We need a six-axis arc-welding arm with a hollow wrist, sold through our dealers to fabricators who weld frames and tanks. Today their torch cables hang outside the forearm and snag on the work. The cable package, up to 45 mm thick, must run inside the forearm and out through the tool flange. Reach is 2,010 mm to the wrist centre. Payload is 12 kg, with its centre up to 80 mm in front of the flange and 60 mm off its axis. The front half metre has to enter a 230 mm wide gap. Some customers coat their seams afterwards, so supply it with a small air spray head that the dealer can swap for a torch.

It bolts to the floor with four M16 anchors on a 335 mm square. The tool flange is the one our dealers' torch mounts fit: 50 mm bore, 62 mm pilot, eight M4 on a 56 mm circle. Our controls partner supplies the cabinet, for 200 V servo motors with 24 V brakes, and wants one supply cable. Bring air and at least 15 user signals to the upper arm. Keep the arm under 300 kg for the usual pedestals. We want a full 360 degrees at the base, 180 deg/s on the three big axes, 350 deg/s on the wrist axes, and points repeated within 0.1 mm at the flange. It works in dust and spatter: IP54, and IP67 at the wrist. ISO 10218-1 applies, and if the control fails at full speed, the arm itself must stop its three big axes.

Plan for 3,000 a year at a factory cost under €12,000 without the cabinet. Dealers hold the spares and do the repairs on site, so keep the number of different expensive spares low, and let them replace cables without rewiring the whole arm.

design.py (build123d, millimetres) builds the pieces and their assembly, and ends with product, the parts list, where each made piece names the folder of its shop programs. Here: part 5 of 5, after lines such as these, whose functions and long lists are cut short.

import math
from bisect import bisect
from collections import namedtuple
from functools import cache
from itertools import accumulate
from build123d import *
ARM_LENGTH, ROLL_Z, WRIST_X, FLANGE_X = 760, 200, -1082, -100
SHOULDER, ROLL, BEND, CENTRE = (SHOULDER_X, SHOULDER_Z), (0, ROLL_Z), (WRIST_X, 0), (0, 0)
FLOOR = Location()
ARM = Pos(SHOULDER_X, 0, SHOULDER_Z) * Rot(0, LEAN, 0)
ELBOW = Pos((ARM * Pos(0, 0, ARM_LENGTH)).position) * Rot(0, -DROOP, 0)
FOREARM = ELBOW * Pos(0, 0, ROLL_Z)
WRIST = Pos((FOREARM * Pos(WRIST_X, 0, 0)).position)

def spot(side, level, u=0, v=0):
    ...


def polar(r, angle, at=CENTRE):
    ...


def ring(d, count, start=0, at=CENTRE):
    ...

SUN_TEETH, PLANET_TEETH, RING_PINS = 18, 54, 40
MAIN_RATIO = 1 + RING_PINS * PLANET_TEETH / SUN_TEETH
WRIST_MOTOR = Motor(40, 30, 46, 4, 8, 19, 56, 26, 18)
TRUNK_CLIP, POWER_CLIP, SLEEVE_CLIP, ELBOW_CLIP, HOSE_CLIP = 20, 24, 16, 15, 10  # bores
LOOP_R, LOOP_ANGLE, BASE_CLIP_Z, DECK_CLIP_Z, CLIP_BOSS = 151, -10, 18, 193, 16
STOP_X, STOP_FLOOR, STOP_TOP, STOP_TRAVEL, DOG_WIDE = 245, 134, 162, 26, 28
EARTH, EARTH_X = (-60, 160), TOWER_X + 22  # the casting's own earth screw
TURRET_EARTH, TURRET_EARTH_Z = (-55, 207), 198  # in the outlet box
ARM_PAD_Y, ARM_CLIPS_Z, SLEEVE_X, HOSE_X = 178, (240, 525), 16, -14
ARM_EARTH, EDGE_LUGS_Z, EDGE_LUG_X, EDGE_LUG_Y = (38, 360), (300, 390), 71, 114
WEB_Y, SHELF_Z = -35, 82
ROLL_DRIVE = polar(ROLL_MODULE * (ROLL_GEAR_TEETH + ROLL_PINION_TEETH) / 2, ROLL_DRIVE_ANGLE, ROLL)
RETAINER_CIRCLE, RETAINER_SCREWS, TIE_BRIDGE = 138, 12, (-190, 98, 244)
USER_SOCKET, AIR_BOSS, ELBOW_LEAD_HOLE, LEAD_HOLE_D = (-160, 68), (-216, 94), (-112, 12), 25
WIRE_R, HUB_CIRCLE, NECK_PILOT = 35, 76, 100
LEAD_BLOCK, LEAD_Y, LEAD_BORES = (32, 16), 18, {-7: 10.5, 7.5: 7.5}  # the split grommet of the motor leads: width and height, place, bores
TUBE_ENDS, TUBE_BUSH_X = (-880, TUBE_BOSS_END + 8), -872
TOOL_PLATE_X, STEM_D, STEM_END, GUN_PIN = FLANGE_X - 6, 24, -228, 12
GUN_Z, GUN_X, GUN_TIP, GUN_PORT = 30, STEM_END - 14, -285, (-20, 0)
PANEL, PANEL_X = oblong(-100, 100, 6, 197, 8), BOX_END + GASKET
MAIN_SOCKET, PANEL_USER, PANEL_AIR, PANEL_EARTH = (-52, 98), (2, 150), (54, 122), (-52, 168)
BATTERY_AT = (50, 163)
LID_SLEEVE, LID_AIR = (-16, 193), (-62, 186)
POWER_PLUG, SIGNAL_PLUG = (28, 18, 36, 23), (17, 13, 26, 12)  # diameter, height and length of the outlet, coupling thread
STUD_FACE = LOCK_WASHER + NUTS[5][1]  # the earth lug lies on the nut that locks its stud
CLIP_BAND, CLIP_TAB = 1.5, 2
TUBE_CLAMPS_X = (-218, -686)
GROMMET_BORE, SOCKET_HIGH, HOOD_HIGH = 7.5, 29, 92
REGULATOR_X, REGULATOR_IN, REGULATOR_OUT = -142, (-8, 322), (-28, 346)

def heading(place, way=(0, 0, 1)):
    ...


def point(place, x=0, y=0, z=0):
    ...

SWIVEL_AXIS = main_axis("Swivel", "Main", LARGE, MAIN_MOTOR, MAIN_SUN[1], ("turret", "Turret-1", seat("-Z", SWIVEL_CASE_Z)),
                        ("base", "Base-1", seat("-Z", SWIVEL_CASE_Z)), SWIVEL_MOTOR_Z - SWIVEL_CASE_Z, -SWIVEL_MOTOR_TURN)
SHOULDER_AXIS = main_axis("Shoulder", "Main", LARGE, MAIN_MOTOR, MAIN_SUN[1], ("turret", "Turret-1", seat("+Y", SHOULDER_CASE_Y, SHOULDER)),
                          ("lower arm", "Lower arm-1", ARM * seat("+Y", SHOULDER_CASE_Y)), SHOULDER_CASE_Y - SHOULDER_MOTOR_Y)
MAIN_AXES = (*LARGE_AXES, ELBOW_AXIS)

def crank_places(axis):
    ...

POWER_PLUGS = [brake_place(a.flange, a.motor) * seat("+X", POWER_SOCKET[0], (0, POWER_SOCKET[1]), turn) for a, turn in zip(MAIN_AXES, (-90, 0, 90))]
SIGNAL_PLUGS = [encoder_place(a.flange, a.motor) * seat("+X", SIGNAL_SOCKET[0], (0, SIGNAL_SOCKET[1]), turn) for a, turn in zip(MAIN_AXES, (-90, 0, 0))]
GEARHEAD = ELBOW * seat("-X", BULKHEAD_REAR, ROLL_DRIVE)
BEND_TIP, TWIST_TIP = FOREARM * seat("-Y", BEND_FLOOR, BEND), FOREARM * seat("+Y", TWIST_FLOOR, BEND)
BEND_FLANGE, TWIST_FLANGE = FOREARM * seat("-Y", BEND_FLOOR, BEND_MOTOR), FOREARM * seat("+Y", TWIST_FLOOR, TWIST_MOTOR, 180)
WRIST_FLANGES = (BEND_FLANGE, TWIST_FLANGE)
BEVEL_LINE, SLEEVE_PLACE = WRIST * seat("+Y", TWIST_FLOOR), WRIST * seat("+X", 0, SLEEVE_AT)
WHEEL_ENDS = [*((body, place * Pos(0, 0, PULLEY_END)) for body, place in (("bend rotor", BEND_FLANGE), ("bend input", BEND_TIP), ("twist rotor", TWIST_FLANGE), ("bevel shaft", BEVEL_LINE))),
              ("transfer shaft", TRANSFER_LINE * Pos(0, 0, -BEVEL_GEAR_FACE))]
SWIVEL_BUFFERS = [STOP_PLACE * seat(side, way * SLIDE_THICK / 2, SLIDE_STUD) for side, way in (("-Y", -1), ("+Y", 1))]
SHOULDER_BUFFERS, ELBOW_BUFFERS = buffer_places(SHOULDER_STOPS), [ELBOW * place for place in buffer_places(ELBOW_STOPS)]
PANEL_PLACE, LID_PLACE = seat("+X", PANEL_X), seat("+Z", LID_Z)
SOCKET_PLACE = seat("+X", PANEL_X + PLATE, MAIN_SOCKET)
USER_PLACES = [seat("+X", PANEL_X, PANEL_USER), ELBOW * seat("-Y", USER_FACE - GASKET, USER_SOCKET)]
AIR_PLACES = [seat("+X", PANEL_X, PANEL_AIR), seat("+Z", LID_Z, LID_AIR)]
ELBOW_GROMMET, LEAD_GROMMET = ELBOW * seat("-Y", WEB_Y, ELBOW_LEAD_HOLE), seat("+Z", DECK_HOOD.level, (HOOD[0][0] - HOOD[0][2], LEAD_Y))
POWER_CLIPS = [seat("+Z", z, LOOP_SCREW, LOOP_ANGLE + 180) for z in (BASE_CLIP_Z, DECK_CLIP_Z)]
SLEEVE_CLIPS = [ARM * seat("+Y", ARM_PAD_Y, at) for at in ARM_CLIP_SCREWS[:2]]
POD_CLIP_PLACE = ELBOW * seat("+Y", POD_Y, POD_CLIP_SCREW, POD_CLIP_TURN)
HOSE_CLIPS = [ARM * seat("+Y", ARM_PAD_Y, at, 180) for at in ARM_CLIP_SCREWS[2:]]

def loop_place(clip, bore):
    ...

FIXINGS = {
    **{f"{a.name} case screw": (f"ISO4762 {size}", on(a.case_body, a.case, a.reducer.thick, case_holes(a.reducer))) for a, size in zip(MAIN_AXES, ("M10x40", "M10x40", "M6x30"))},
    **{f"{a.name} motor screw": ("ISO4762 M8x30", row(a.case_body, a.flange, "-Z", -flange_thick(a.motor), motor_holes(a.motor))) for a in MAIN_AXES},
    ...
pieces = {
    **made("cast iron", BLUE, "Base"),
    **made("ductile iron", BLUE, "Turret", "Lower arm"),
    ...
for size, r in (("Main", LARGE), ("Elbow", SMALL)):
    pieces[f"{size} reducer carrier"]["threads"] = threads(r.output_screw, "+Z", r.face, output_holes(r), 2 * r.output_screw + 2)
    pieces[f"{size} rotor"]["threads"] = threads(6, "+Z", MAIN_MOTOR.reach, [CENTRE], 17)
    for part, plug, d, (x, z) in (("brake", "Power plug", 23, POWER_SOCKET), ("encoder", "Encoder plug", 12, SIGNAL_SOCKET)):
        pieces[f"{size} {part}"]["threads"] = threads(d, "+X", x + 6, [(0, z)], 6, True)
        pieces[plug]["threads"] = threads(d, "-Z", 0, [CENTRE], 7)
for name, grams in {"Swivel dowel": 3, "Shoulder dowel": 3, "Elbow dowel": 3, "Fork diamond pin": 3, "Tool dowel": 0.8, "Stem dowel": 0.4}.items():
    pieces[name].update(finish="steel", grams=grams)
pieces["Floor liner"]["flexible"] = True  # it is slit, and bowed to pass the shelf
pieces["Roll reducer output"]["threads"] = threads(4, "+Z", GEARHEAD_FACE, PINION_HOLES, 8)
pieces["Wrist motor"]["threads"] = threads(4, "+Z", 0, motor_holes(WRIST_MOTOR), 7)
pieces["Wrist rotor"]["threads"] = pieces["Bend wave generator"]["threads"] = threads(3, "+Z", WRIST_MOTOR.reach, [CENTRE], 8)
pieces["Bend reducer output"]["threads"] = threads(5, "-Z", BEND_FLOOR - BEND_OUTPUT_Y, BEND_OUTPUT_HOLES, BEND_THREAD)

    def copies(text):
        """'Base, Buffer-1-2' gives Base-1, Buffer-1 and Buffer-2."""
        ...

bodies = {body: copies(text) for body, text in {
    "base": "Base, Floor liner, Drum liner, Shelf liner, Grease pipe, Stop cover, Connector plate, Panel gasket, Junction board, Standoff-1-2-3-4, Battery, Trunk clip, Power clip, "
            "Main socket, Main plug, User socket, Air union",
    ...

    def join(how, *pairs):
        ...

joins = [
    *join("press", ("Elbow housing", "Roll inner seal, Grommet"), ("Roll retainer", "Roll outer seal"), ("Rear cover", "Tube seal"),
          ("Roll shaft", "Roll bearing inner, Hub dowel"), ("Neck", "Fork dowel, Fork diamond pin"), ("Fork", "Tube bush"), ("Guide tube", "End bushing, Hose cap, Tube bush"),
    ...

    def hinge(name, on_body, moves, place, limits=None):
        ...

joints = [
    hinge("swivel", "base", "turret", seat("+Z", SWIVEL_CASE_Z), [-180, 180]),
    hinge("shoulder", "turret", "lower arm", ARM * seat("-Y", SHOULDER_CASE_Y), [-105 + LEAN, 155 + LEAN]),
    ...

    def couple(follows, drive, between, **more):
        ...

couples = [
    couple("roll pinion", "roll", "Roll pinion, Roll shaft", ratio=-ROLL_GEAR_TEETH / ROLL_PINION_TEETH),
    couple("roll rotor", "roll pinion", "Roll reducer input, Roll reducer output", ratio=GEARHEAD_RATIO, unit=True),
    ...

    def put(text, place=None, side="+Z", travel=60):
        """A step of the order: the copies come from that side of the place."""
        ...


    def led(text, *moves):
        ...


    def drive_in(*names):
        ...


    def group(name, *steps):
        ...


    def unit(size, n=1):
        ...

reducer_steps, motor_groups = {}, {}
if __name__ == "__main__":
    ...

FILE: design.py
    for k, (a, n) in enumerate(zip(MAIN_AXES, (1, 2, 1)), 1):
        joint, gear, case, carrier = a.name.lower(), f"{a.size} input gear-{n}", f"{a.size} reducer case-{n}", f"{a.size} reducer carrier-{n}"
        cranks = [f"{a.size} reducer crank-{3 * n - 2 + i}" for i in range(3)]
        bodies[a.case_body] += [case, *(f"{a.size} {part}-{n}" for part in ("O-ring", "motor", "brake", "encoder")),
                                *(f"{part}-{k}" for part in ("Seal holder", "Shaft seal", "Power plug", "Encoder plug"))]
        bodies[a.carrier_body] += [carrier, f"{a.size} face O-ring-{n}"]
        bodies[f"{joint} rotor"] = [f"{a.size} rotor-{n}", gear]
        joins += join("press", (f"Seal holder-{k}", f"Shaft seal-{k}"))
        joins += join("glue", (f"Seal holder-{k}", a.case_link))  # on its shoulder, in retaining compound, which also seals it
        joints.append(hinge(f"{joint} rotor", a.case_body, f"{joint} rotor", a.shaft))
        for i, (crank, place) in enumerate(zip(cranks, crank_places(a)), 1):
            bodies[f"{joint} crank {i}"] = [crank]
            joints.append(hinge(f"{joint} crank {i}", a.carrier_body, f"{joint} crank {i}", place))
            couples.append(couple(f"{joint} crank {i}", joint, f"{crank}, {carrier if a is SHOULDER_AXIS else case}", ratio=-RING_PINS if a is SWIVEL_AXIS else RING_PINS, unit=True))
        # The input gear meshes with all three cranks at 54:18; the ratio includes the carrier's own turn, and one mesh is listed
        couples.append(couple(f"{joint} rotor", f"{joint} crank 1", f"{gear}, {cranks[0]}", ratio=-MAIN_RATIO / RING_PINS))
        reducer_steps[joint] = [
            put(f"Seal holder-{k}", a.case), put(f"Shaft seal-{k}", a.case),
            group(f"{joint} reducer", put(", ".join([case, carrier, *cranks])), put(f"{a.size} O-ring-{n}", a.case, "-Z")),
            put(f"@{joint} reducer", a.case), *drive_in(f"{a.name} case screw")]
        motor_groups[joint] = group(f"{joint} motor", put(unit(a.size, n)), put(gear, a.shaft), *drive_in(f"{a.name} gear screw"))
    for name, (_, places) in FIXINGS.items():
        for n, (body, _) in enumerate(places, 1):
            bodies[body].append(f"{name}-{n}")

    # ------------------------------------------------------------ order of assembly
    def bearing(name, n=1):
        return f"{name} bearing outer-{n}, {name} bearing inner-{n}"

    def wheel_end(n):
        return put(f"End washer-{n}", WHEEL_ENDS[n - 1][1]), *drive_in(f"End screw-{n}")

    def buffers(name, places):
        return [put(f"{name}-{n}", place, travel=90) for n, place in enumerate(places, 1)]

    def motor_plugs(*numbers):
        return [put(f"{name}-{k}", places[k - 1], travel=20) for name, places in (("Encoder plug", SIGNAL_PLUGS), ("Power plug", POWER_PLUGS)) for k in numbers]

    order = [
        put("Base"), put("Swivel dowel", FLOOR, travel=80), put("Main face O-ring", FLOOR, travel=100), put("Floor liner", FLOOR, travel=200), put("Drum liner", FLOOR, travel=200),
        put("Shelf liner", FLOOR), put("Grease pipe", FLOOR, "+Y", 120), *drive_in("Swivel outlet plug"), put("Earth lock washer", FLOOR, "+X"), *drive_in("Earth screw"),
        group("stop slide", put("Stop slide"), *buffers("Swivel buffer", SWIVEL_BUFFERS)), put("@stop slide", FLOOR, travel=90), put("Stop cover", FLOOR), *drive_in("Stop cover screw"),
        group("panel", put("Connector plate"), put("Standoff-1-2-3-4", FLOOR, "+X"), put("Junction board", FLOOR, "-X"), *drive_in("Board screw"),
              put("Main socket", FLOOR, "+X"), *drive_in("Socket screw"), put("Socket nut", FLOOR, "-X"),
              *drive_in("Plate earth screw"), put("Earth lock washer-2", FLOOR, "-X"), put("Earth stud nut", FLOOR, "-X"), put("Earth nut", FLOOR, "-X"),
              put("Air union, User socket", FLOOR, "+X"), put("Air union nut, User socket nut", FLOOR, "-X"),
              group("battery", put("Battery"), put("Trunk clip", FLOOR, "+Y")), put("@battery", FLOOR, "-X"), *drive_in("Battery screw"), put("Battery nut", FLOOR, "-X")),
        # The base harness goes in with the panel and is clamped in the open drum; its free ends are drawn up through the hatch as the turret comes down.
        put("Panel gasket", FLOOR, "+X"), put("@panel", FLOOR, "+X"), *drive_in("Panel screw"),
        put("Power clip", FLOOR, travel=190), put("Base clip screw", FLOOR, travel=200),
        group("turret", put("Turret"), put("Roof liner", FLOOR, "-Z", 90), *reducer_steps["swivel"]),
        put("@turret", FLOOR, travel=120), *drive_in("Swivel output screw"),  # from below, through the open top of the assembly stand
        put("Power clip-2", FLOOR, travel=120), put("Deck clip screw", FLOOR, travel=120),
        put("Earth lock washer-4", FLOOR, travel=120), put("Turret earth screw", FLOOR, travel=120),
        motor_groups["swivel"], led("@swivel motor", (0, 0, 62), (48, -48, 3), (0, 0, 52), (200, -200, 0)),
        put("Swivel motor screw", FLOOR, travel=460), *drive_in("Swivel grease plug"),
        *reducer_steps["shoulder"], motor_groups["shoulder"], put("@shoulder motor", FLOOR, "-Y", 160), *drive_in("Shoulder motor screw", "Shoulder grease plug"),
        put("Hood gasket", FLOOR), *motor_plugs(1, 2), put("Lead grommet", FLOOR, travel=25), put("Deck hood", FLOOR, travel=24), *drive_in("Hood screw"),
        *buffers("Buffer", SHOULDER_BUFFERS),
        group("lower arm", put("Lower arm"), put("Shoulder dowel, Elbow dowel", ARM, "-Y", 80), put("Main face O-ring-2, Elbow face O-ring", ARM, "-Y"), *drive_in("Arm outlet plug")),
        put("@lower arm", FLOOR, "+Y", 120), *drive_in("Shoulder output screw"),
        group("elbow", put("Elbow housing"), *reducer_steps["elbow"], motor_groups["elbow"], put("@elbow motor", ELBOW, "-Y", 100),
              *drive_in("Elbow motor screw", "Elbow grease plug", "Roll grease plug", "Roll vent plug"), *buffers("Elbow buffer", ELBOW_BUFFERS),
              put("Roll inner seal", ELBOW, "-X"),
              group("roll shaft", put("Roll shaft"), put(bearing("Roll"), ELBOW, "-X"), *drive_in("Hub dowel")), put("@roll shaft", ELBOW, "-X", 80),
              put("Roll retainer", ELBOW, "-X"), put("Roll outer seal", ELBOW, "-X"), *drive_in("Retainer screw"), put("Clamp ring", ELBOW, "-X"),
              group("roll reducer", put("Roll reducer case, Roll reducer output, Roll reducer input"), put("Roll pinion", GEARHEAD), *drive_in("Pinion screw")),
              put("@roll reducer", ELBOW, "+X", 150), put(unit("Roll"), ELBOW, "+X", 100), put("Jack screw", ELBOW, "+Y"), *drive_in("Roll motor screw"),
              put("Pod gasket", ELBOW, "+Y")),
        put("@elbow", ELBOW, "-Y", 150), *drive_in("Elbow output screw"),
        # The wrist harness is threaded through the empty neck, and clipped to the guide tube while both its ends lie open.
        put("Neck", ELBOW, "-X"), *drive_in("Hub screw", "Fork dowel"), put("Fork diamond pin", ELBOW, "-X"),
        put("Guide tube", ELBOW, "+X", 820), put("Tube clamp-2", ELBOW, "-X", 220), put("Tube clamp", ELBOW, "+X", 140),
        # The flange is pressed into the front bearing while a tube, through the empty rear seat, backs the inner ring.
        # A flat ram then presses the rear bearing home by both rings at once, with nose and flange on one stepped nest.
        group("nose", put("Wrist nose"), put(bearing("Flange"), WRIST, "-X"), put("Flange seal", WRIST, "-X"), put("Tool flange", WRIST, "-X"),
              put(bearing("Flange", 2), WRIST, "+X"), put("Preload shim", WRIST, "+X"), put("Twist gear", WRIST, "+X"), *drive_in("Twist gear screw")),
        # Each small ball bearing is pressed on by its inner ring, while its outer ring is free or slides into its seat.
        group("transfer sleeve", put("Transfer sleeve"), put("Needle bearing", WRIST, "-X"), put("Transfer shaft", WRIST, "-X"), put(bearing("Small"), WRIST, "+X"),
              put("Bevel shim", WRIST, "+X"), put("Key", WRIST, "+Y"), put("Bevel gear", WRIST, "+X"), *wheel_end(5)),
        group("bevel shaft", put("Bevel pinion"), put(bearing("Small", 2), TWIST_TIP), put("Bearing spacer", TWIST_TIP)),
        group("cartridge", put("Cartridge"), put("@bevel shaft", TWIST_TIP, "-Z"), put(bearing("Small", 3), TWIST_TIP), put("Key-2", BEVEL_LINE, "+X")),
        group("ear ring", put("Ear ring"), put(bearing("Ear"), TWIST_TIP)),
        # The rims are pressed on at the bench, before the pulleys go onto their shafts.
        group("reducer pulley", put("Bend pulley-2"), put("Bend pulley rim-2", BEND_TIP)),
        group("bend motor pulley", put("Bend pulley"), put("Bend pulley rim", BEND_FLANGE)),
        group("twist motor pulley", put("Twist motor pulley"), put("Twist pulley rim", TWIST_FLANGE)),
        group("bend reducer", put("Bend reducer case, Bend reducer output, Bend wave generator"), put("@reducer pulley", BEND_TIP), *wheel_end(2)),
        group("bend motor", put(unit("Wrist")), put("Motor plate", BEND_FLANGE), put("@bend motor pulley", BEND_FLANGE),
              *wheel_end(1), *drive_in("Bend motor screw")),
        group("twist motor", put(unit("Wrist", 2)), put("Motor plate-2", TWIST_FLANGE), put("@twist motor pulley", TWIST_FLANGE),
              *wheel_end(3), *drive_in("Twist motor screw")),
        group("wrist", put("Wrist body"), put("Gear seal", WRIST, "-X"), *drive_in("Nose dowel")),
        group("fork", put("Fork"), put("Tube bush", ELBOW, "-X"), put("@wrist", ELBOW, "-X", 150), put("@bend reducer", BEND_TIP), *drive_in("Bend case screw"),
              put("Bend output screw", TWIST_TIP, travel=150), put("Access cap", TWIST_TIP, travel=80),
              put("@transfer sleeve", WRIST, "+X", 110), put("Sleeve washer-1-2", WRIST, "-X"), *drive_in("Sleeve screw"), put("@nose", WRIST, "-X"), *drive_in("Nose screw"),
              put("Setting screw-1", WRIST), put("Setting screw-2", WRIST, "-Z"), *drive_in("Nose plug"),  # the mesh is set and the sleeve locked before the plugs go in
              put("Cartridge shim", TWIST_TIP), put("@cartridge", TWIST_TIP), *drive_in("Cartridge screw"), put("Sleeve cap", WRIST, "+X"),
              put("@ear ring", TWIST_TIP), put("Ear circlip", TWIST_TIP), *drive_in("Ear ring screw"), put("Twist pulley", TWIST_TIP), *wheel_end(4),
              *drive_in("Wrist grease plug", "Wrist vent plug", "Bevel grease plug", "Bevel vent plug"),
              put("@bend motor", BEND_FLANGE, travel=130), put("@twist motor", TWIST_FLANGE, travel=130), *drive_in("Bend plate screw", "Twist plate screw"),
              {"put": copies("Bend belt, Twist belt"), "in_place": "wound"}),  # endless belts, laid on and tightened by sliding the motor plates
        put("@fork", ELBOW, "-X", 200), *(led(f"Fork screw-{pair}", heading(ELBOW, (33, 0, 0)), (0, y, 0)) for pair, y in (("1-4", 300), ("2-3", -300))),
        # The arm harness is threaded through the lid, its gland and its gasket before its lower plug housings go on, and is plugged in the outlet box before the lid comes down.
        group("lid", put("Outlet lid"), put("Conduit gland, Air union-2", FLOOR), put("Conduit gland nut, Air union nut-2", FLOOR, "-Z"), put("Lid gasket", FLOOR, "-Z")),
        put("@lid", FLOOR, travel=30), *drive_in("Lid screw"), put("Sleeve clip-1-2, Hose clip-1-2", ARM, "+Y"), *drive_in("Arm clip screw"),
        put("Earth lock washer-3", ARM, "+Y"), *drive_in("Arm earth screw"), put("Pod clip", ELBOW, "+Y"), *drive_in("Pod clip screw"), put("Grommet", ELBOW, "-Y", 25),
        group("user socket", put("Socket plate"), put("User socket-2", ELBOW, "-Y"), put("User socket nut-2", ELBOW, "+Y")),
        put("Socket gasket", ELBOW, "-Y"), put("@user socket", ELBOW, "-Y"), *drive_in("Socket plate screw"), *motor_plugs(3),
        put("Pod grommet", ELBOW, "+Y"), put("Pod cap", ELBOW, "+Y"),
        put("Rear gasket", ELBOW, "+X"), put("Rear cover", ELBOW, "+X"), put("Tube seal", ELBOW, "+X"),
        put("Hose cap", ELBOW, "-X", 20), put("End bushing", ELBOW, "+X"), *drive_in("Pod screw", "Rear cover screw"),
        put("Fork gasket", BEND_TIP), put("Bend cover", BEND_TIP), put("Fork gasket-2", TWIST_TIP), put("Twist cover", TWIST_TIP),
        *drive_in("Bend cover screw", "Twist cover screw"),
        put("Valve bracket", ELBOW), *drive_in("Bracket screw"), put("Regulator", ELBOW, "+Y"), *drive_in("Regulator screw"),
        put("Arm guard", ARM, "+Y"), *drive_in("Guard screw"),
        group("tool", put("Tool stem"), put("Stem dowel", WRIST, "+X"), put("Tool plate", WRIST, "+X"), *drive_in("Stem screw"), put("Tool dowel", WRIST, "+X")),
        put("@tool", WRIST, "-X"), *drive_in("Tool screw"),
        put("Spray head", WRIST, "-X"), *drive_in("Spray head set screw"), put("Main plug", FLOOR, "+X"),
    ]

    # ------------------------------------------------------------ wiring
    # Supply: the controller's cabinet holds the six amplifiers with their overload trips, the brake relays and the two-channel stop circuit, which cuts both.
    # All rails come through the main socket:
    #   motors, 200 V three-phase: swivel and shoulder 16 A (AWG12), elbow 7 A (AWG18), roll, bend and twist 1.6 A (AWG22), each with its earth
    #   brakes, 24 V: a pair for each axis, 0.8 A on the large motors and 0.3 A on the small ones
    #   encoders, 24 V 0.25 A: to the junction board's fuse and its 5 V converter; one screened cable of three pairs to each encoder, which loses 0.16 V at most
    #   back-up, 3.6 V: from the battery through the board's blocking diodes and its 0.1 A fuse to all six encoders
    #   user lines: 17 cores and earth from the base to the elbow; one air line
    # Earth: the plate, the base, the turret and the lower arm each have a wire and a stud; each motor's earth also serves the casting that it is screwed to.
    # The M23 motor plugs have the 5+PE insert: U on 1, V on 2, the leading earth contact in the third place, the brake on 4 and 5, W on 6.
    # Screens: each one's drain wire (FG) has a pin in every plug, and is earthed to the plate through the board's plated holes and standoffs.
    # Three harnesses are made and tested on the bench, and meet in plug pairs in the turret's outlet box and the elbow's pod.
    # In the swivel loop a spiral guard binds the limp motor wires to the screened cables and the hose, whose spring keeps the legs on floor and roof.
    # Air is switched outside the robot, and runs through both unions and the regulator to the head. The head's liquid line is left off
    def drawn(on_copy, plug, kind, place, at, out, **more):
        """The shell of such a plug goes over its wired insert after threading."""
        return {"on": on_copy, "drawn": plug, "by": kind, "at": point(place, *at), "out": heading(place, out), "fitted_in_place": True, **more}

    def socket(on_copy, kind, place, at, out, across, **more):
        return {"on": on_copy, "by": kind, "at": point(place, *at), "out": heading(place, out), "row": heading(place, across), **more}

    def pairs(plugs, body, place, way, other, after, **more):
        """One half of each plug pair; the pairs lie side by side, along the z of the place."""
        return {name: {"body": body, "by": kind, "at": point(place, *at), "out": heading(place, (0, 0, way)), "row": heading(place, (1, 0, 0)), "mates": f"{other}.{name}", "after": after, **more}
                for name, (kind, at) in plugs.items()}

    def hose_end(on_copy, place, at, out):
        return {"on": on_copy, "by": "fitting", "at": point(place, *at), "out": heading(place, out)}

    def hold(place, at, along, **how):
        return {"at": point(place, *at), "along": heading(place, along), **how}

    def clipped(name, clip, bore, **more):
        return hold(loop_place(clip, bore), (0, 0, 0), (0, 0, 1), by=name, **more)

    def via(place, *points):
        return [point(place, *p) for p in points]

    def round_drum(*steps):
        return [Vector(*polar(LOOP_R, LOOP_ANGLE + angle), z) for angle, z in steps]

    def rolling_loop(length):
        """The free length, and its way: round the drum, up in a half circle and back."""
        low, high = (loop_place(clip, POWER_CLIP).position.Z for clip in POWER_CLIPS)
        bow = [polar((high - low) / 2, angle, (0, (high + low) / 2)) for angle in (-90, -45, 0, 45, 90)]
        leg = (length - math.pi * (high - low) / 2) / 2
        return length, *round_drum((-35, low), (-70, low), *((-math.degrees((leg + out) / LOOP_R), z) for out, z in bow), (-70, high), (-35, high))

    def roll_coil(length, turns, r, rear, front):
        """The free length, and its way: forward in turns round the guide tube, which open and close as the forearm rolls."""
        spots = ring(2 * r, 6, 90, ROLL) * turns
        return length, *via(ELBOW, *((rear + (front - rear) * k / len(spots), *at) for k, at in enumerate(spots)))

    def covered(cover, *run):
        return {"via": list(run), "cover": cover}

    def sleeved(*run):
        return covered("sleeve", *run)

    outlet, pod = Plane((38, 172, 226), (0.6, 0.8, 0), (-0.8, 0.6, 0)).location, ELBOW * Plane((-184, 158, 230), (1, 0, 0), (0, -1, 0.3)).location
    outlet_pairs = {"p1": ("Mini-Fit 2x9", (0, 21)), "p2": ("Micro-Fit 2x4", (0, 8)),
                    "p3": ("Micro-Fit 2x7", (-14, -4)), "p4": ("Micro-Fit 2x8", (14, -4)), "p5": ("Micro-Fit 2x9", (0, -16))}
    wrist_pairs = {"q1": ("Micro-Fit 2x6", (0, -6)), "q2": ("Micro-Fit 2x7", (0, 6))}
    motor_ends = {
        "m4": socket("Roll motor-1", "Micro-Fit 2x3", ELBOW, (-169, ROLL_DRIVE[0] + 29, ROLL_DRIVE[1] + 5), (0, 1, 0), (1, 0, 0)),
        "e4": socket("Roll motor-1", "JST GH 7", ELBOW, (-158, ROLL_DRIVE[0] + 29, ROLL_DRIVE[1] - 5), (0, 1, 0), (1, 0, 0)),
    }
    for k, (a, n) in enumerate(zip(MAIN_AXES, (1, 2, 1)), 1):
        for end, part, plug, kind, places, (_, high, length, _) in (("m", "brake", "Power", "M23 6", POWER_PLUGS, POWER_PLUG), ("e", "encoder", "Encoder", "M12 8", SIGNAL_PLUGS, SIGNAL_PLUG)):
            motor_ends[f"{end}{k}"] = drawn(f"{a.size} {part}-{n}", f"{plug} plug-{k}", kind, places[k - 1], (length, 0, high), (1, 0, 0), keyed="length and label", after=f"{plug} plug-{k}")
    for n, place in enumerate(WRIST_FLANGES, 1):
        rear = -WRIST_MOTOR.stator - WRIST_MOTOR.brake - WRIST_MOTOR.encoder
        for end, kind, y in (("m", "Micro-Fit 2x3", -6), ("e", "JST GH 7", 8)):
            motor_ends[f"{end}{n + 4}"] = socket(f"Wrist encoder-{n}", kind, place, (0, y, rear), (0, 0, -1), (1, 0, 0), keyed="length and label", after="@fork")

    def motors(names):
        return {name: motor_ends[name] for name in names.split()}

    base_harness = {
        "name": "Base harness", "after": "@panel",
        "ends": {"main": drawn("Connector plate-1", "Main socket-1", "heavy-duty", SOCKET_PLACE, (0, 20, -8), (0, 0, -1), amps=16),
                 "signals": drawn("Connector plate-1", "Main socket-1", "heavy-duty", SOCKET_PLACE, (0, -20, -8), (0, 0, -1)),
                 "earth": {"on": "Earth screw-1", "by": "ring M5", "at": spot("X", EARTH_X, *EARTH), "out": (0, 0, -1), "row": (1, 0, 0)},
                 "plate earth": {"on": "Plate earth screw-1", "by": "ring M5", "at": spot("X", PANEL_X - STUD_FACE, *PANEL_EARTH), "out": (0, 1, 0), "row": (-1, 0, 0)},
                 "turret earth": socket("Turret earth screw-1", "ring M5", FLOOR, (*TURRET_EARTH, TURRET_EARTH_Z), (1, 0, 0), (0, 0, 1), after="Turret earth screw-1"),
                 **{ref: {"board": "Junction board-1", "ref": ref} for ref in ("J1", "J2", "J3")},
                 "user": drawn("Connector plate-1", "User socket-1", "M23 19", USER_PLACES[0], (0, 0, -10), (0, 0, -1)),
                 **{f"air{n}": hose_end(f"Air union-{n}", place, (0, 0, -16), (0, 0, -1)) for n, place in enumerate(AIR_PLACES, 1)},
                 **motors("m1 m2 e1 e2"), **pairs(outlet_pairs, "turret", outlet, -1, "Arm harness", "Fork screw-1")},

        "holds": {"box": hold(FLOOR, (238, -22, 92), (-1, 0.8, -0.6)), "signal box": hold(FLOOR, (215, 32, 52), (-1, 0.2, -0.4)),
                  **{f"c{n}": clipped(f"Power clip-{n}", clip, POWER_CLIP, after=f"{screw} clip screw-1") for n, (clip, screw) in enumerate(zip(POWER_CLIPS, ("Base", "Deck")), 1)},
                  "deck": hold(FLOOR, (*polar(LOOP_R - 6, 10), 196), (-0.3, 1, 0)), "signal deck": hold(FLOOR, (*polar(LOOP_R - 2, 10), 214), (-0.2, 1, 0.15)),
                  **{name: hold(LEAD_GROMMET, (3, y, LEAD_BLOCK[1] / 2), (-1, 0, 0), by="Lead grommet-1", after="Lead grommet-1") for name, y in zip(("hood", "signal hood"), LEAD_BORES)},
                  "leads": hold(FLOOR, (69, 8, 342), (0, -0.1, 1)), "signal leads": hold(FLOOR, (66, 29, 343), (0, 0.1, 1)),
                  "outlet": hold(outlet, (-4, 17, -58), (0, 0, 1)), "signal outlet": hold(outlet, (-7, -5, -70), (0.1, 0, 1))},
        "runs": [covered("spiral", "c1", *rolling_loop(820), "c2"),
                 ["main", 95, "box"], ["earth", 95, "box"], ["plate earth", 130, "box"], sleeved("box", 150, Vector(195, 16, 68), Vector(164, 10, 44), "c1"),
                 sleeved("c2", 56, "deck", 140, *round_drum((45, 200)), "outlet"),
                 ["outlet", 49, "p1"], ["outlet", 55, "p2"], ["outlet", 180, Vector(60, 190, 200), Vector(10, 212, 200), "turret earth"],
                 covered("shrink", "deck", 160, Vector(132, 52, 228), Vector(134, 22, 278), "hood"),
                 sleeved("hood", 55, "leads", 140, Vector(76, -2, 405), Vector(76, -22, 424), "m1"), sleeved("leads", 325, Vector(62, 0, 420), Vector(10, -50, 432), Vector(-45, -110, 408), "m2"),
                 *([end, length, "signal box"] for end, length in (("signals", 150), ("user", 160), ("air1", 130), ("J1", 95), ("J2", 100), ("J3", 95))),
                 sleeved("signal box", 106, Vector(170, 20, 35), "c1"), sleeved("c2", 54, "signal deck", 125, "signal outlet"),
                 *(["signal outlet", length, end] for end, length in (("p3", 65), ("p4", 69), ("p5", 66))), ["signal outlet", 210, Vector(20, 135, 235), Vector(-45, 165, 240), "air2"],
                 covered("shrink", "signal deck", 145, Vector(152, 54, 250), Vector(142, 32, 288), "signal hood", 59, "signal leads"),
                 ["signal leads", 165, Vector(82, 28, 384), "e1"], ["signal leads", 380, Vector(58, 22, 425), Vector(0, -50, 442), Vector(-62, -135, 420), "e2"]],
        "wires": [["PE", "main.PE", "earth.1", "AWG12 green-yellow"], ["PE", "main.PE2", "plate earth.1", "AWG12 green-yellow"],
                  ["PE", "main.PE3", "p1.17", "AWG16 PTFE flex green-yellow"], ["PE", "main.PE4", "turret earth.1", "AWG12 PTFE flex green-yellow"],
                  ["+24V", "signals.37", "J1.1", "AWG22 PTFE red", 0.25], ["GND", "signals.38", "J1.2", "AWG22 PTFE black", 0.25]],
        "cables": [{"kind": "PU hose 8x5", "d": 8, "from": "air1", "to": "air2"},
                   {"kind": "12x0.14 screened twisted-pair cable", "d": 6, "from": "signals", "to": "J1",
                    "cores": [*([f"D{n // 2 + 1}{'PN'[n % 2]}", str(39 + n), str(3 + n), ("blue", "white")[n % 2], 0.02] for n in range(12)), ["FG", "51", "15", "green", 0]]}],
    }
    arm_harness = {
        "name": "Arm harness", "after": "@lid",
        "ends": {**pairs(outlet_pairs, "turret", outlet, 1, "Base harness", "Fork screw-1", fitted_in_place=True),
                 "earth": socket("Arm earth screw-1", "ring M5", ARM, spot("Y", ARM_PAD_Y, *ARM_EARTH), (0, 0, -1), (0, 1, 0), after="Arm earth screw-1"),
                 "user": drawn("Socket plate-1", "User socket-2", "M23 19", USER_PLACES[1], (0, 0, -10), (0, 0, -1)),
                 **motors("m3 e3 m4 e4"), **pairs(wrist_pairs, "elbow housing", pod, -1, "Wrist harness", "Pod clip screw-1")},
        "holds": {"outlet": hold(FLOOR, (LID_SLEEVE[0] + 2, LID_SLEEVE[1], 268), (-0.15, 0, 1)), "gland": hold(LID_PLACE, (*LID_SLEEVE, 20), (0, 0, 1), by="Conduit gland-1"),
                  **{f"s{n}": clipped(f"Sleeve clip-{n}", clip, SLEEVE_CLIP, after="Arm clip screw-1") for n, clip in enumerate(SLEEVE_CLIPS, 1)},
                  "tee": hold(ARM, (SLEEVE_X, ARM_PAD_Y + SLEEVE_CLIP / 2 + CLIP_BAND, 285), (0, 0, 1)),
                  "s3": clipped("Pod clip-1", POD_CLIP_PLACE, ELBOW_CLIP, after="Pod clip screw-1"),
                  "pod": hold(ELBOW, (-212, 138, 198), (-0.3, -0.7, -0.7)),
                  "web": hold(ELBOW, (-180, 28, 125), (0.3, 0, -1)), "web out": hold(ELBOW, (ELBOW_LEAD_HOLE[0], WEB_Y - 6, ELBOW_LEAD_HOLE[1]), (0, -1, 0))},
        "runs": [["p1", 90, "outlet"], ["p2", 80, "outlet"], ["p3", 65, "outlet"], ["p4", 72, "outlet"], ["p5", 59, "outlet"], sleeved("outlet", 55, "gland"),
                 sleeved("gland", 720, Vector(-140, 320, 450), Vector(-160, 330, 590), "s1", 45, "tee", 243, "s2"), ["tee", 75, "earth"],
                 sleeved("s2", 475, point(ARM, 12, 205, 680), point(ELBOW, -75, 195, 55), "s3"),
                 ["s3", 75, "pod"], ["pod", 55, "m4"], ["pod", 80, "e4"], ["s3", 90, point(ELBOW, -186, 186, 200), "q1"], ["s3", 95, point(ELBOW, -186, 184, 195), "q2"],
                 sleeved("pod", 160, *via(ELBOW, (-206, 124, 170), (-204, 100, 143), (-192, 55, 143)), "web"),  # behind and under the roll gearhead, clear of the coil
                 ["web", 102, point(ELBOW, -162, 10, 72), "user"],
                 covered("shrink", "web", 190, *via(ELBOW, (-135, 28, 50), (-114, -5, 14)), "web out", 46, "m3"), ["web out", 160, point(ELBOW, -105, -115, 55), "e3"]],
        "wires": [["PE", "p1.17", "earth.1", "AWG16 PTFE flex green-yellow"]], "cables": [],
    }
    wrist_harness = {
        "name": "Wrist harness", "after": "Hub screw-1",
        "ends": {**pairs(wrist_pairs, "elbow housing", pod, 1, "Arm harness", "Pod clip screw-1"), **motors("m5 e5 m6 e6")},
        "holds": {"bar": hold(ELBOW * Pos(*TIE_BRIDGE), (3, 0, -6), (0, -1, 0), tie="Elbow housing-1"),
                  **{name: hold(FOREARM, (x, 0, WIRE_R), (-1, 0, 0), by=f"Tube clamp-{n}", after=f"Tube clamp-{n}") for n, (name, x) in enumerate(zip(("hub", "fork"), TUBE_CLAMPS_X), 1)},
                  "bend": hold(FOREARM, (-790, 52, 10), (-1, 0.2, 0.3)), "twist": hold(FOREARM, (-742, -38, 18), (-0.6, -1, 0))},
        "runs": [["q1", 55, "bar"], ["q2", 55, "bar"],
                 sleeved("bar", *roll_coil(700, 2, 44, -150, -190), "hub"),
                 sleeved("hub", 472, point(FOREARM, -325, 0, WIRE_R), "fork"), ["fork", 129, point(FOREARM, -745, 28, 18), "bend"], ["fork", 79, "twist"],
                 ["bend", 65, "m5"], ["bend", 77, "e5"], ["twist", 45, "m6"], ["twist", 59, "e6"]],
        "wires": [], "cables": [],
    }
    user_cores = [[f"USER{n}", str(n), str(n), "white", 0.3] for n in range(1, 19)]  # as thin cables, which bear the bows of the loops: two at the swivel, three at shoulder and elbow
    base_harness["cables"] += [{"kind": "9x0.2 robot cable", "d": 5.2, "from": "user", "to": "p5", "cores": half} for half in (user_cores[:9], user_cores[9:])]
    arm_harness["cables"] += [{"kind": "6x0.2 robot cable", "d": 4.4, "from": "p5", "to": "user", "cores": user_cores[n:n + 6]} for n in (0, 6, 12)]
    m23_pins = (1, 2, 6, 3, 4, 5)  # of U, V, W, earth, brake and its return
    for k, (size, amps, brake) in enumerate([(12, 16, 0.8), (12, 16, 0.8), (18, 7, 0.8), (22, 1.6, 0.3), (22, 1.6, 0.3), (22, 1.6, 0.3)], 1):
        breaks, second = divmod(k - 1, 2)  # the plug pairs on its way, and whether it is the second axis in a plug of two
        leads = [(f"U{k}", size, "red", amps), (f"V{k}", size, "white", amps), (f"W{k}", size, "blue", amps), ("PE", size, "green-yellow", 0),
                 (f"BRAKE{k}", 24, "brown", brake), (f"RETURN{k}", 24, "black", brake)]
        for n, (net, awg, colour, load) in enumerate(leads, 1):
            between = [f"p1.{4 * (k - 3) + n}" if n <= 4 else f"p2.{2 * (k - 3) + n - 4}", f"q1.{6 * second + n}"]
            pins = [f"main.{6 * k - 6 + n}", *between[:breaks], f"m{k}.{m23_pins[n - 1] if k <= 3 else n}"]
            for harness, first, last in zip((base_harness, arm_harness, wrist_harness), pins, pins[1:]):
                harness["wires"].append([net, first, last, f"AWG{awg} PTFE flex 600 V {colour}", load])
        cores = [("VENC", "red", 0.15), ("GND", "black", 0.15), ("VBAT", "orange", 0.001), ("GND", "grey", 0.001), (f"D{k}P", "blue", 0.02), (f"D{k}N", "white", 0.02), ("FG", "green", 0)]
        plugs = [("J2" if k < 4 else "J3", (k - 1) % 3), *[("p3" if k < 5 else "p4", second), ("q2", second)][:breaks], (f"e{k}", 0)]
        for harness, (first, i), (last, j) in zip((base_harness, arm_harness, wrist_harness), plugs, plugs[1:]):
            harness["cables"].append({"kind": "6x0.14 screened twisted-pair robot cable", "d": 4.2, "from": first, "to": last,
                                      "cores": [[net, str(7 * i + n), str(7 * j + n), colour, load] for n, (net, colour, load) in enumerate(cores, 1)]})

    def hose(name, after, first, last, run, d=10, **holds):
        return {"name": name, "after": after, "ends": {"a": first, "b": last}, "holds": holds, "runs": [["a", *run, "b"]],
                "cables": [{"kind": f"red PU hose {d}x{0.65 * d:g}", "d": d, "from": "a", "to": "b"}]}

    harnesses = [
        base_harness, arm_harness, wrist_harness,
        {"name": "Battery lead", "after": "Battery nut-1", "runs": [["cell", 95, "J4"]],
         "ends": {"cell": {"on": "Battery-1", "by": "lead", "at": (PANEL_X - 12.5, BATTERY_AT[0] - 26, BATTERY_AT[1]), "out": (0, -1, 0)}, "J4": {"board": "Junction board-1", "ref": "J4"}},
         "wires": [["CELL1", "cell.1", "J4.1", "AWG24 red", 0.01], ["GND", "cell.2", "J4.2", "AWG24 black", 0.01]]},
        {"name": "Supply cable", "runs": [["plug", 165, "cabinet"]], "cables": [{"kind": "hybrid servo cable", "d": 18, "from": "plug", "to": "cabinet"}],
         "ends": {"plug": drawn("Main socket-1", "Main plug-1", "heavy-duty", SOCKET_PLACE, (0, 0, SOCKET_HIGH + HOOD_HIGH), (0, 0, 1)),
                  "cabinet": {"by": "open", "at": (580, MAIN_SOCKET[0], 20), "out": (-1, 0, 1.2)}}},
        hose("Air supply", "Main plug-1", hose_end("Air union-1", AIR_PLACES[0], (0, 0, 21), (0, 0, 1)), {"by": "open", "at": (490, PANEL_AIR[0], 12), "out": (-0.5, 0, 1)}, [200]),
        hose("Arm hose", "Regulator screw-1", hose_end("Air union-2", AIR_PLACES[1], (0, 0, 21), (0, 0, 1)), hose_end("Regulator-1", ELBOW, (REGULATOR_X, *REGULATOR_IN), (1, 0, 0)),
             [490, Vector(-125, 190, 450), Vector(-125, 190, 570), "h1", 288, "h2", 800, point(ARM, -10, 182, 700), *via(ELBOW, (32, 172, 85), (-10, 90, 190), (-60, 20, 285))],
             **{f"h{n}": clipped(f"Hose clip-{n}", clip, HOSE_CLIP) for n, clip in enumerate(HOSE_CLIPS, 1)}),
        hose("Tool hose", "Spray head set screw-1", hose_end("Regulator-1", ELBOW, (REGULATOR_X, *REGULATOR_OUT), (1, 0, 0)), hose_end("Spray head-1", WRIST, (STEM_END, *GUN_PORT), (1, -0.1, 0)),
             [1150, *via(ELBOW, (-65, -25, 320), (-35, -10, 250), (-85, 0, 205)), *via(FOREARM, (-300, 0, 0), (-600, 0, 0)), "cap",
              575, *via(FOREARM, (-945, -5, -45), (-1010, -75, -62)), *via(WRIST, (-20, -135, -82), (-95, -115, -72), (-135, -65, -30), (-180, -30, -3))],
             cap=hold(FOREARM, (TUBE_ENDS[0] - 0.5, 0, 0), (-1, 0, 0), by="Hose cap-1")),
    ]

    def drive(joint, size, n, rated, peak, speed, **more):
        return {"joint": joint, "by": [f"{size} motor-{n}", f"{size} rotor-{n}"], "rated": rated, "peak": peak, "speed": speed, "brake": True, **more}

    product = {
        "name": "Six-axis hollow-wrist industrial robot arm",
        "yearly": 3000,
        "pieces": pieces, "bodies": bodies, "joins": joins, "joints": joints, "couples": couples, "order": order, "harnesses": harnesses,
        "followers": [{"joint": "stop slide", "between": ["Stop slide-1", "Turret-1"], "pushed": True}],
        "stops": [{"joint": "stop slide", "at": way * STOP_TRAVEL, "between": [f"Swivel buffer-{n}", "Base-1"]} for n, way in enumerate((-1, 1), 1)],
        # Motor torque x ratio x efficiency, or the reducer's own limit where that is lower.
        "drives": [drive("swivel", "Main", 1, 1160, 3000, 210), drive("shoulder", "Main", 2, 1160, 3000, 210), drive("elbow", "Elbow", 1, 412, 1030, 220),
                   drive("roll", "Roll", 1, 41, 69, 435), drive("bend", "Wrist", 1, 27, 56, 435), drive("twist", "Wrist", 2, 14, 25, 700, **{"with": "bend"})],
        "tools": [{"on": "Tool flange-1", "at": point(WRIST, FLANGE_X), "payload_kg": 12}],
        "stands": False, "mounted": ["Base-1"],
        "spec": {"grams": 261000, "volts": 200, "mates": [["Tool flange-1", "PCD 56"], ["Base-1", "holes 335"]]},
        "show": [
            {"move": {"swivel": -45, "shoulder": 55, "elbow": 45, "roll": 40, "bend": -60, "twist": -110}, "seconds": 1.5},
            {"move": {"swivel": 45, "shoulder": 55, "elbow": 45, "roll": -40, "bend": -60, "twist": 110}, "seconds": 1.8, "steady": True},
            {"move": {"swivel": 40, "shoulder": 80, "elbow": 85, "roll": -30, "bend": -80, "twist": 60}, "seconds": 0.8},
            {"move": {"swivel": -40, "shoulder": 80, "elbow": 85, "roll": 30, "bend": -80, "twist": -60}, "seconds": 1.6, "steady": True},
            {"move": {"swivel": 0, "shoulder": 0, "elbow": 0, "roll": 0, "bend": 0, "twist": 0}, "seconds": 1.3},
        ],
    }
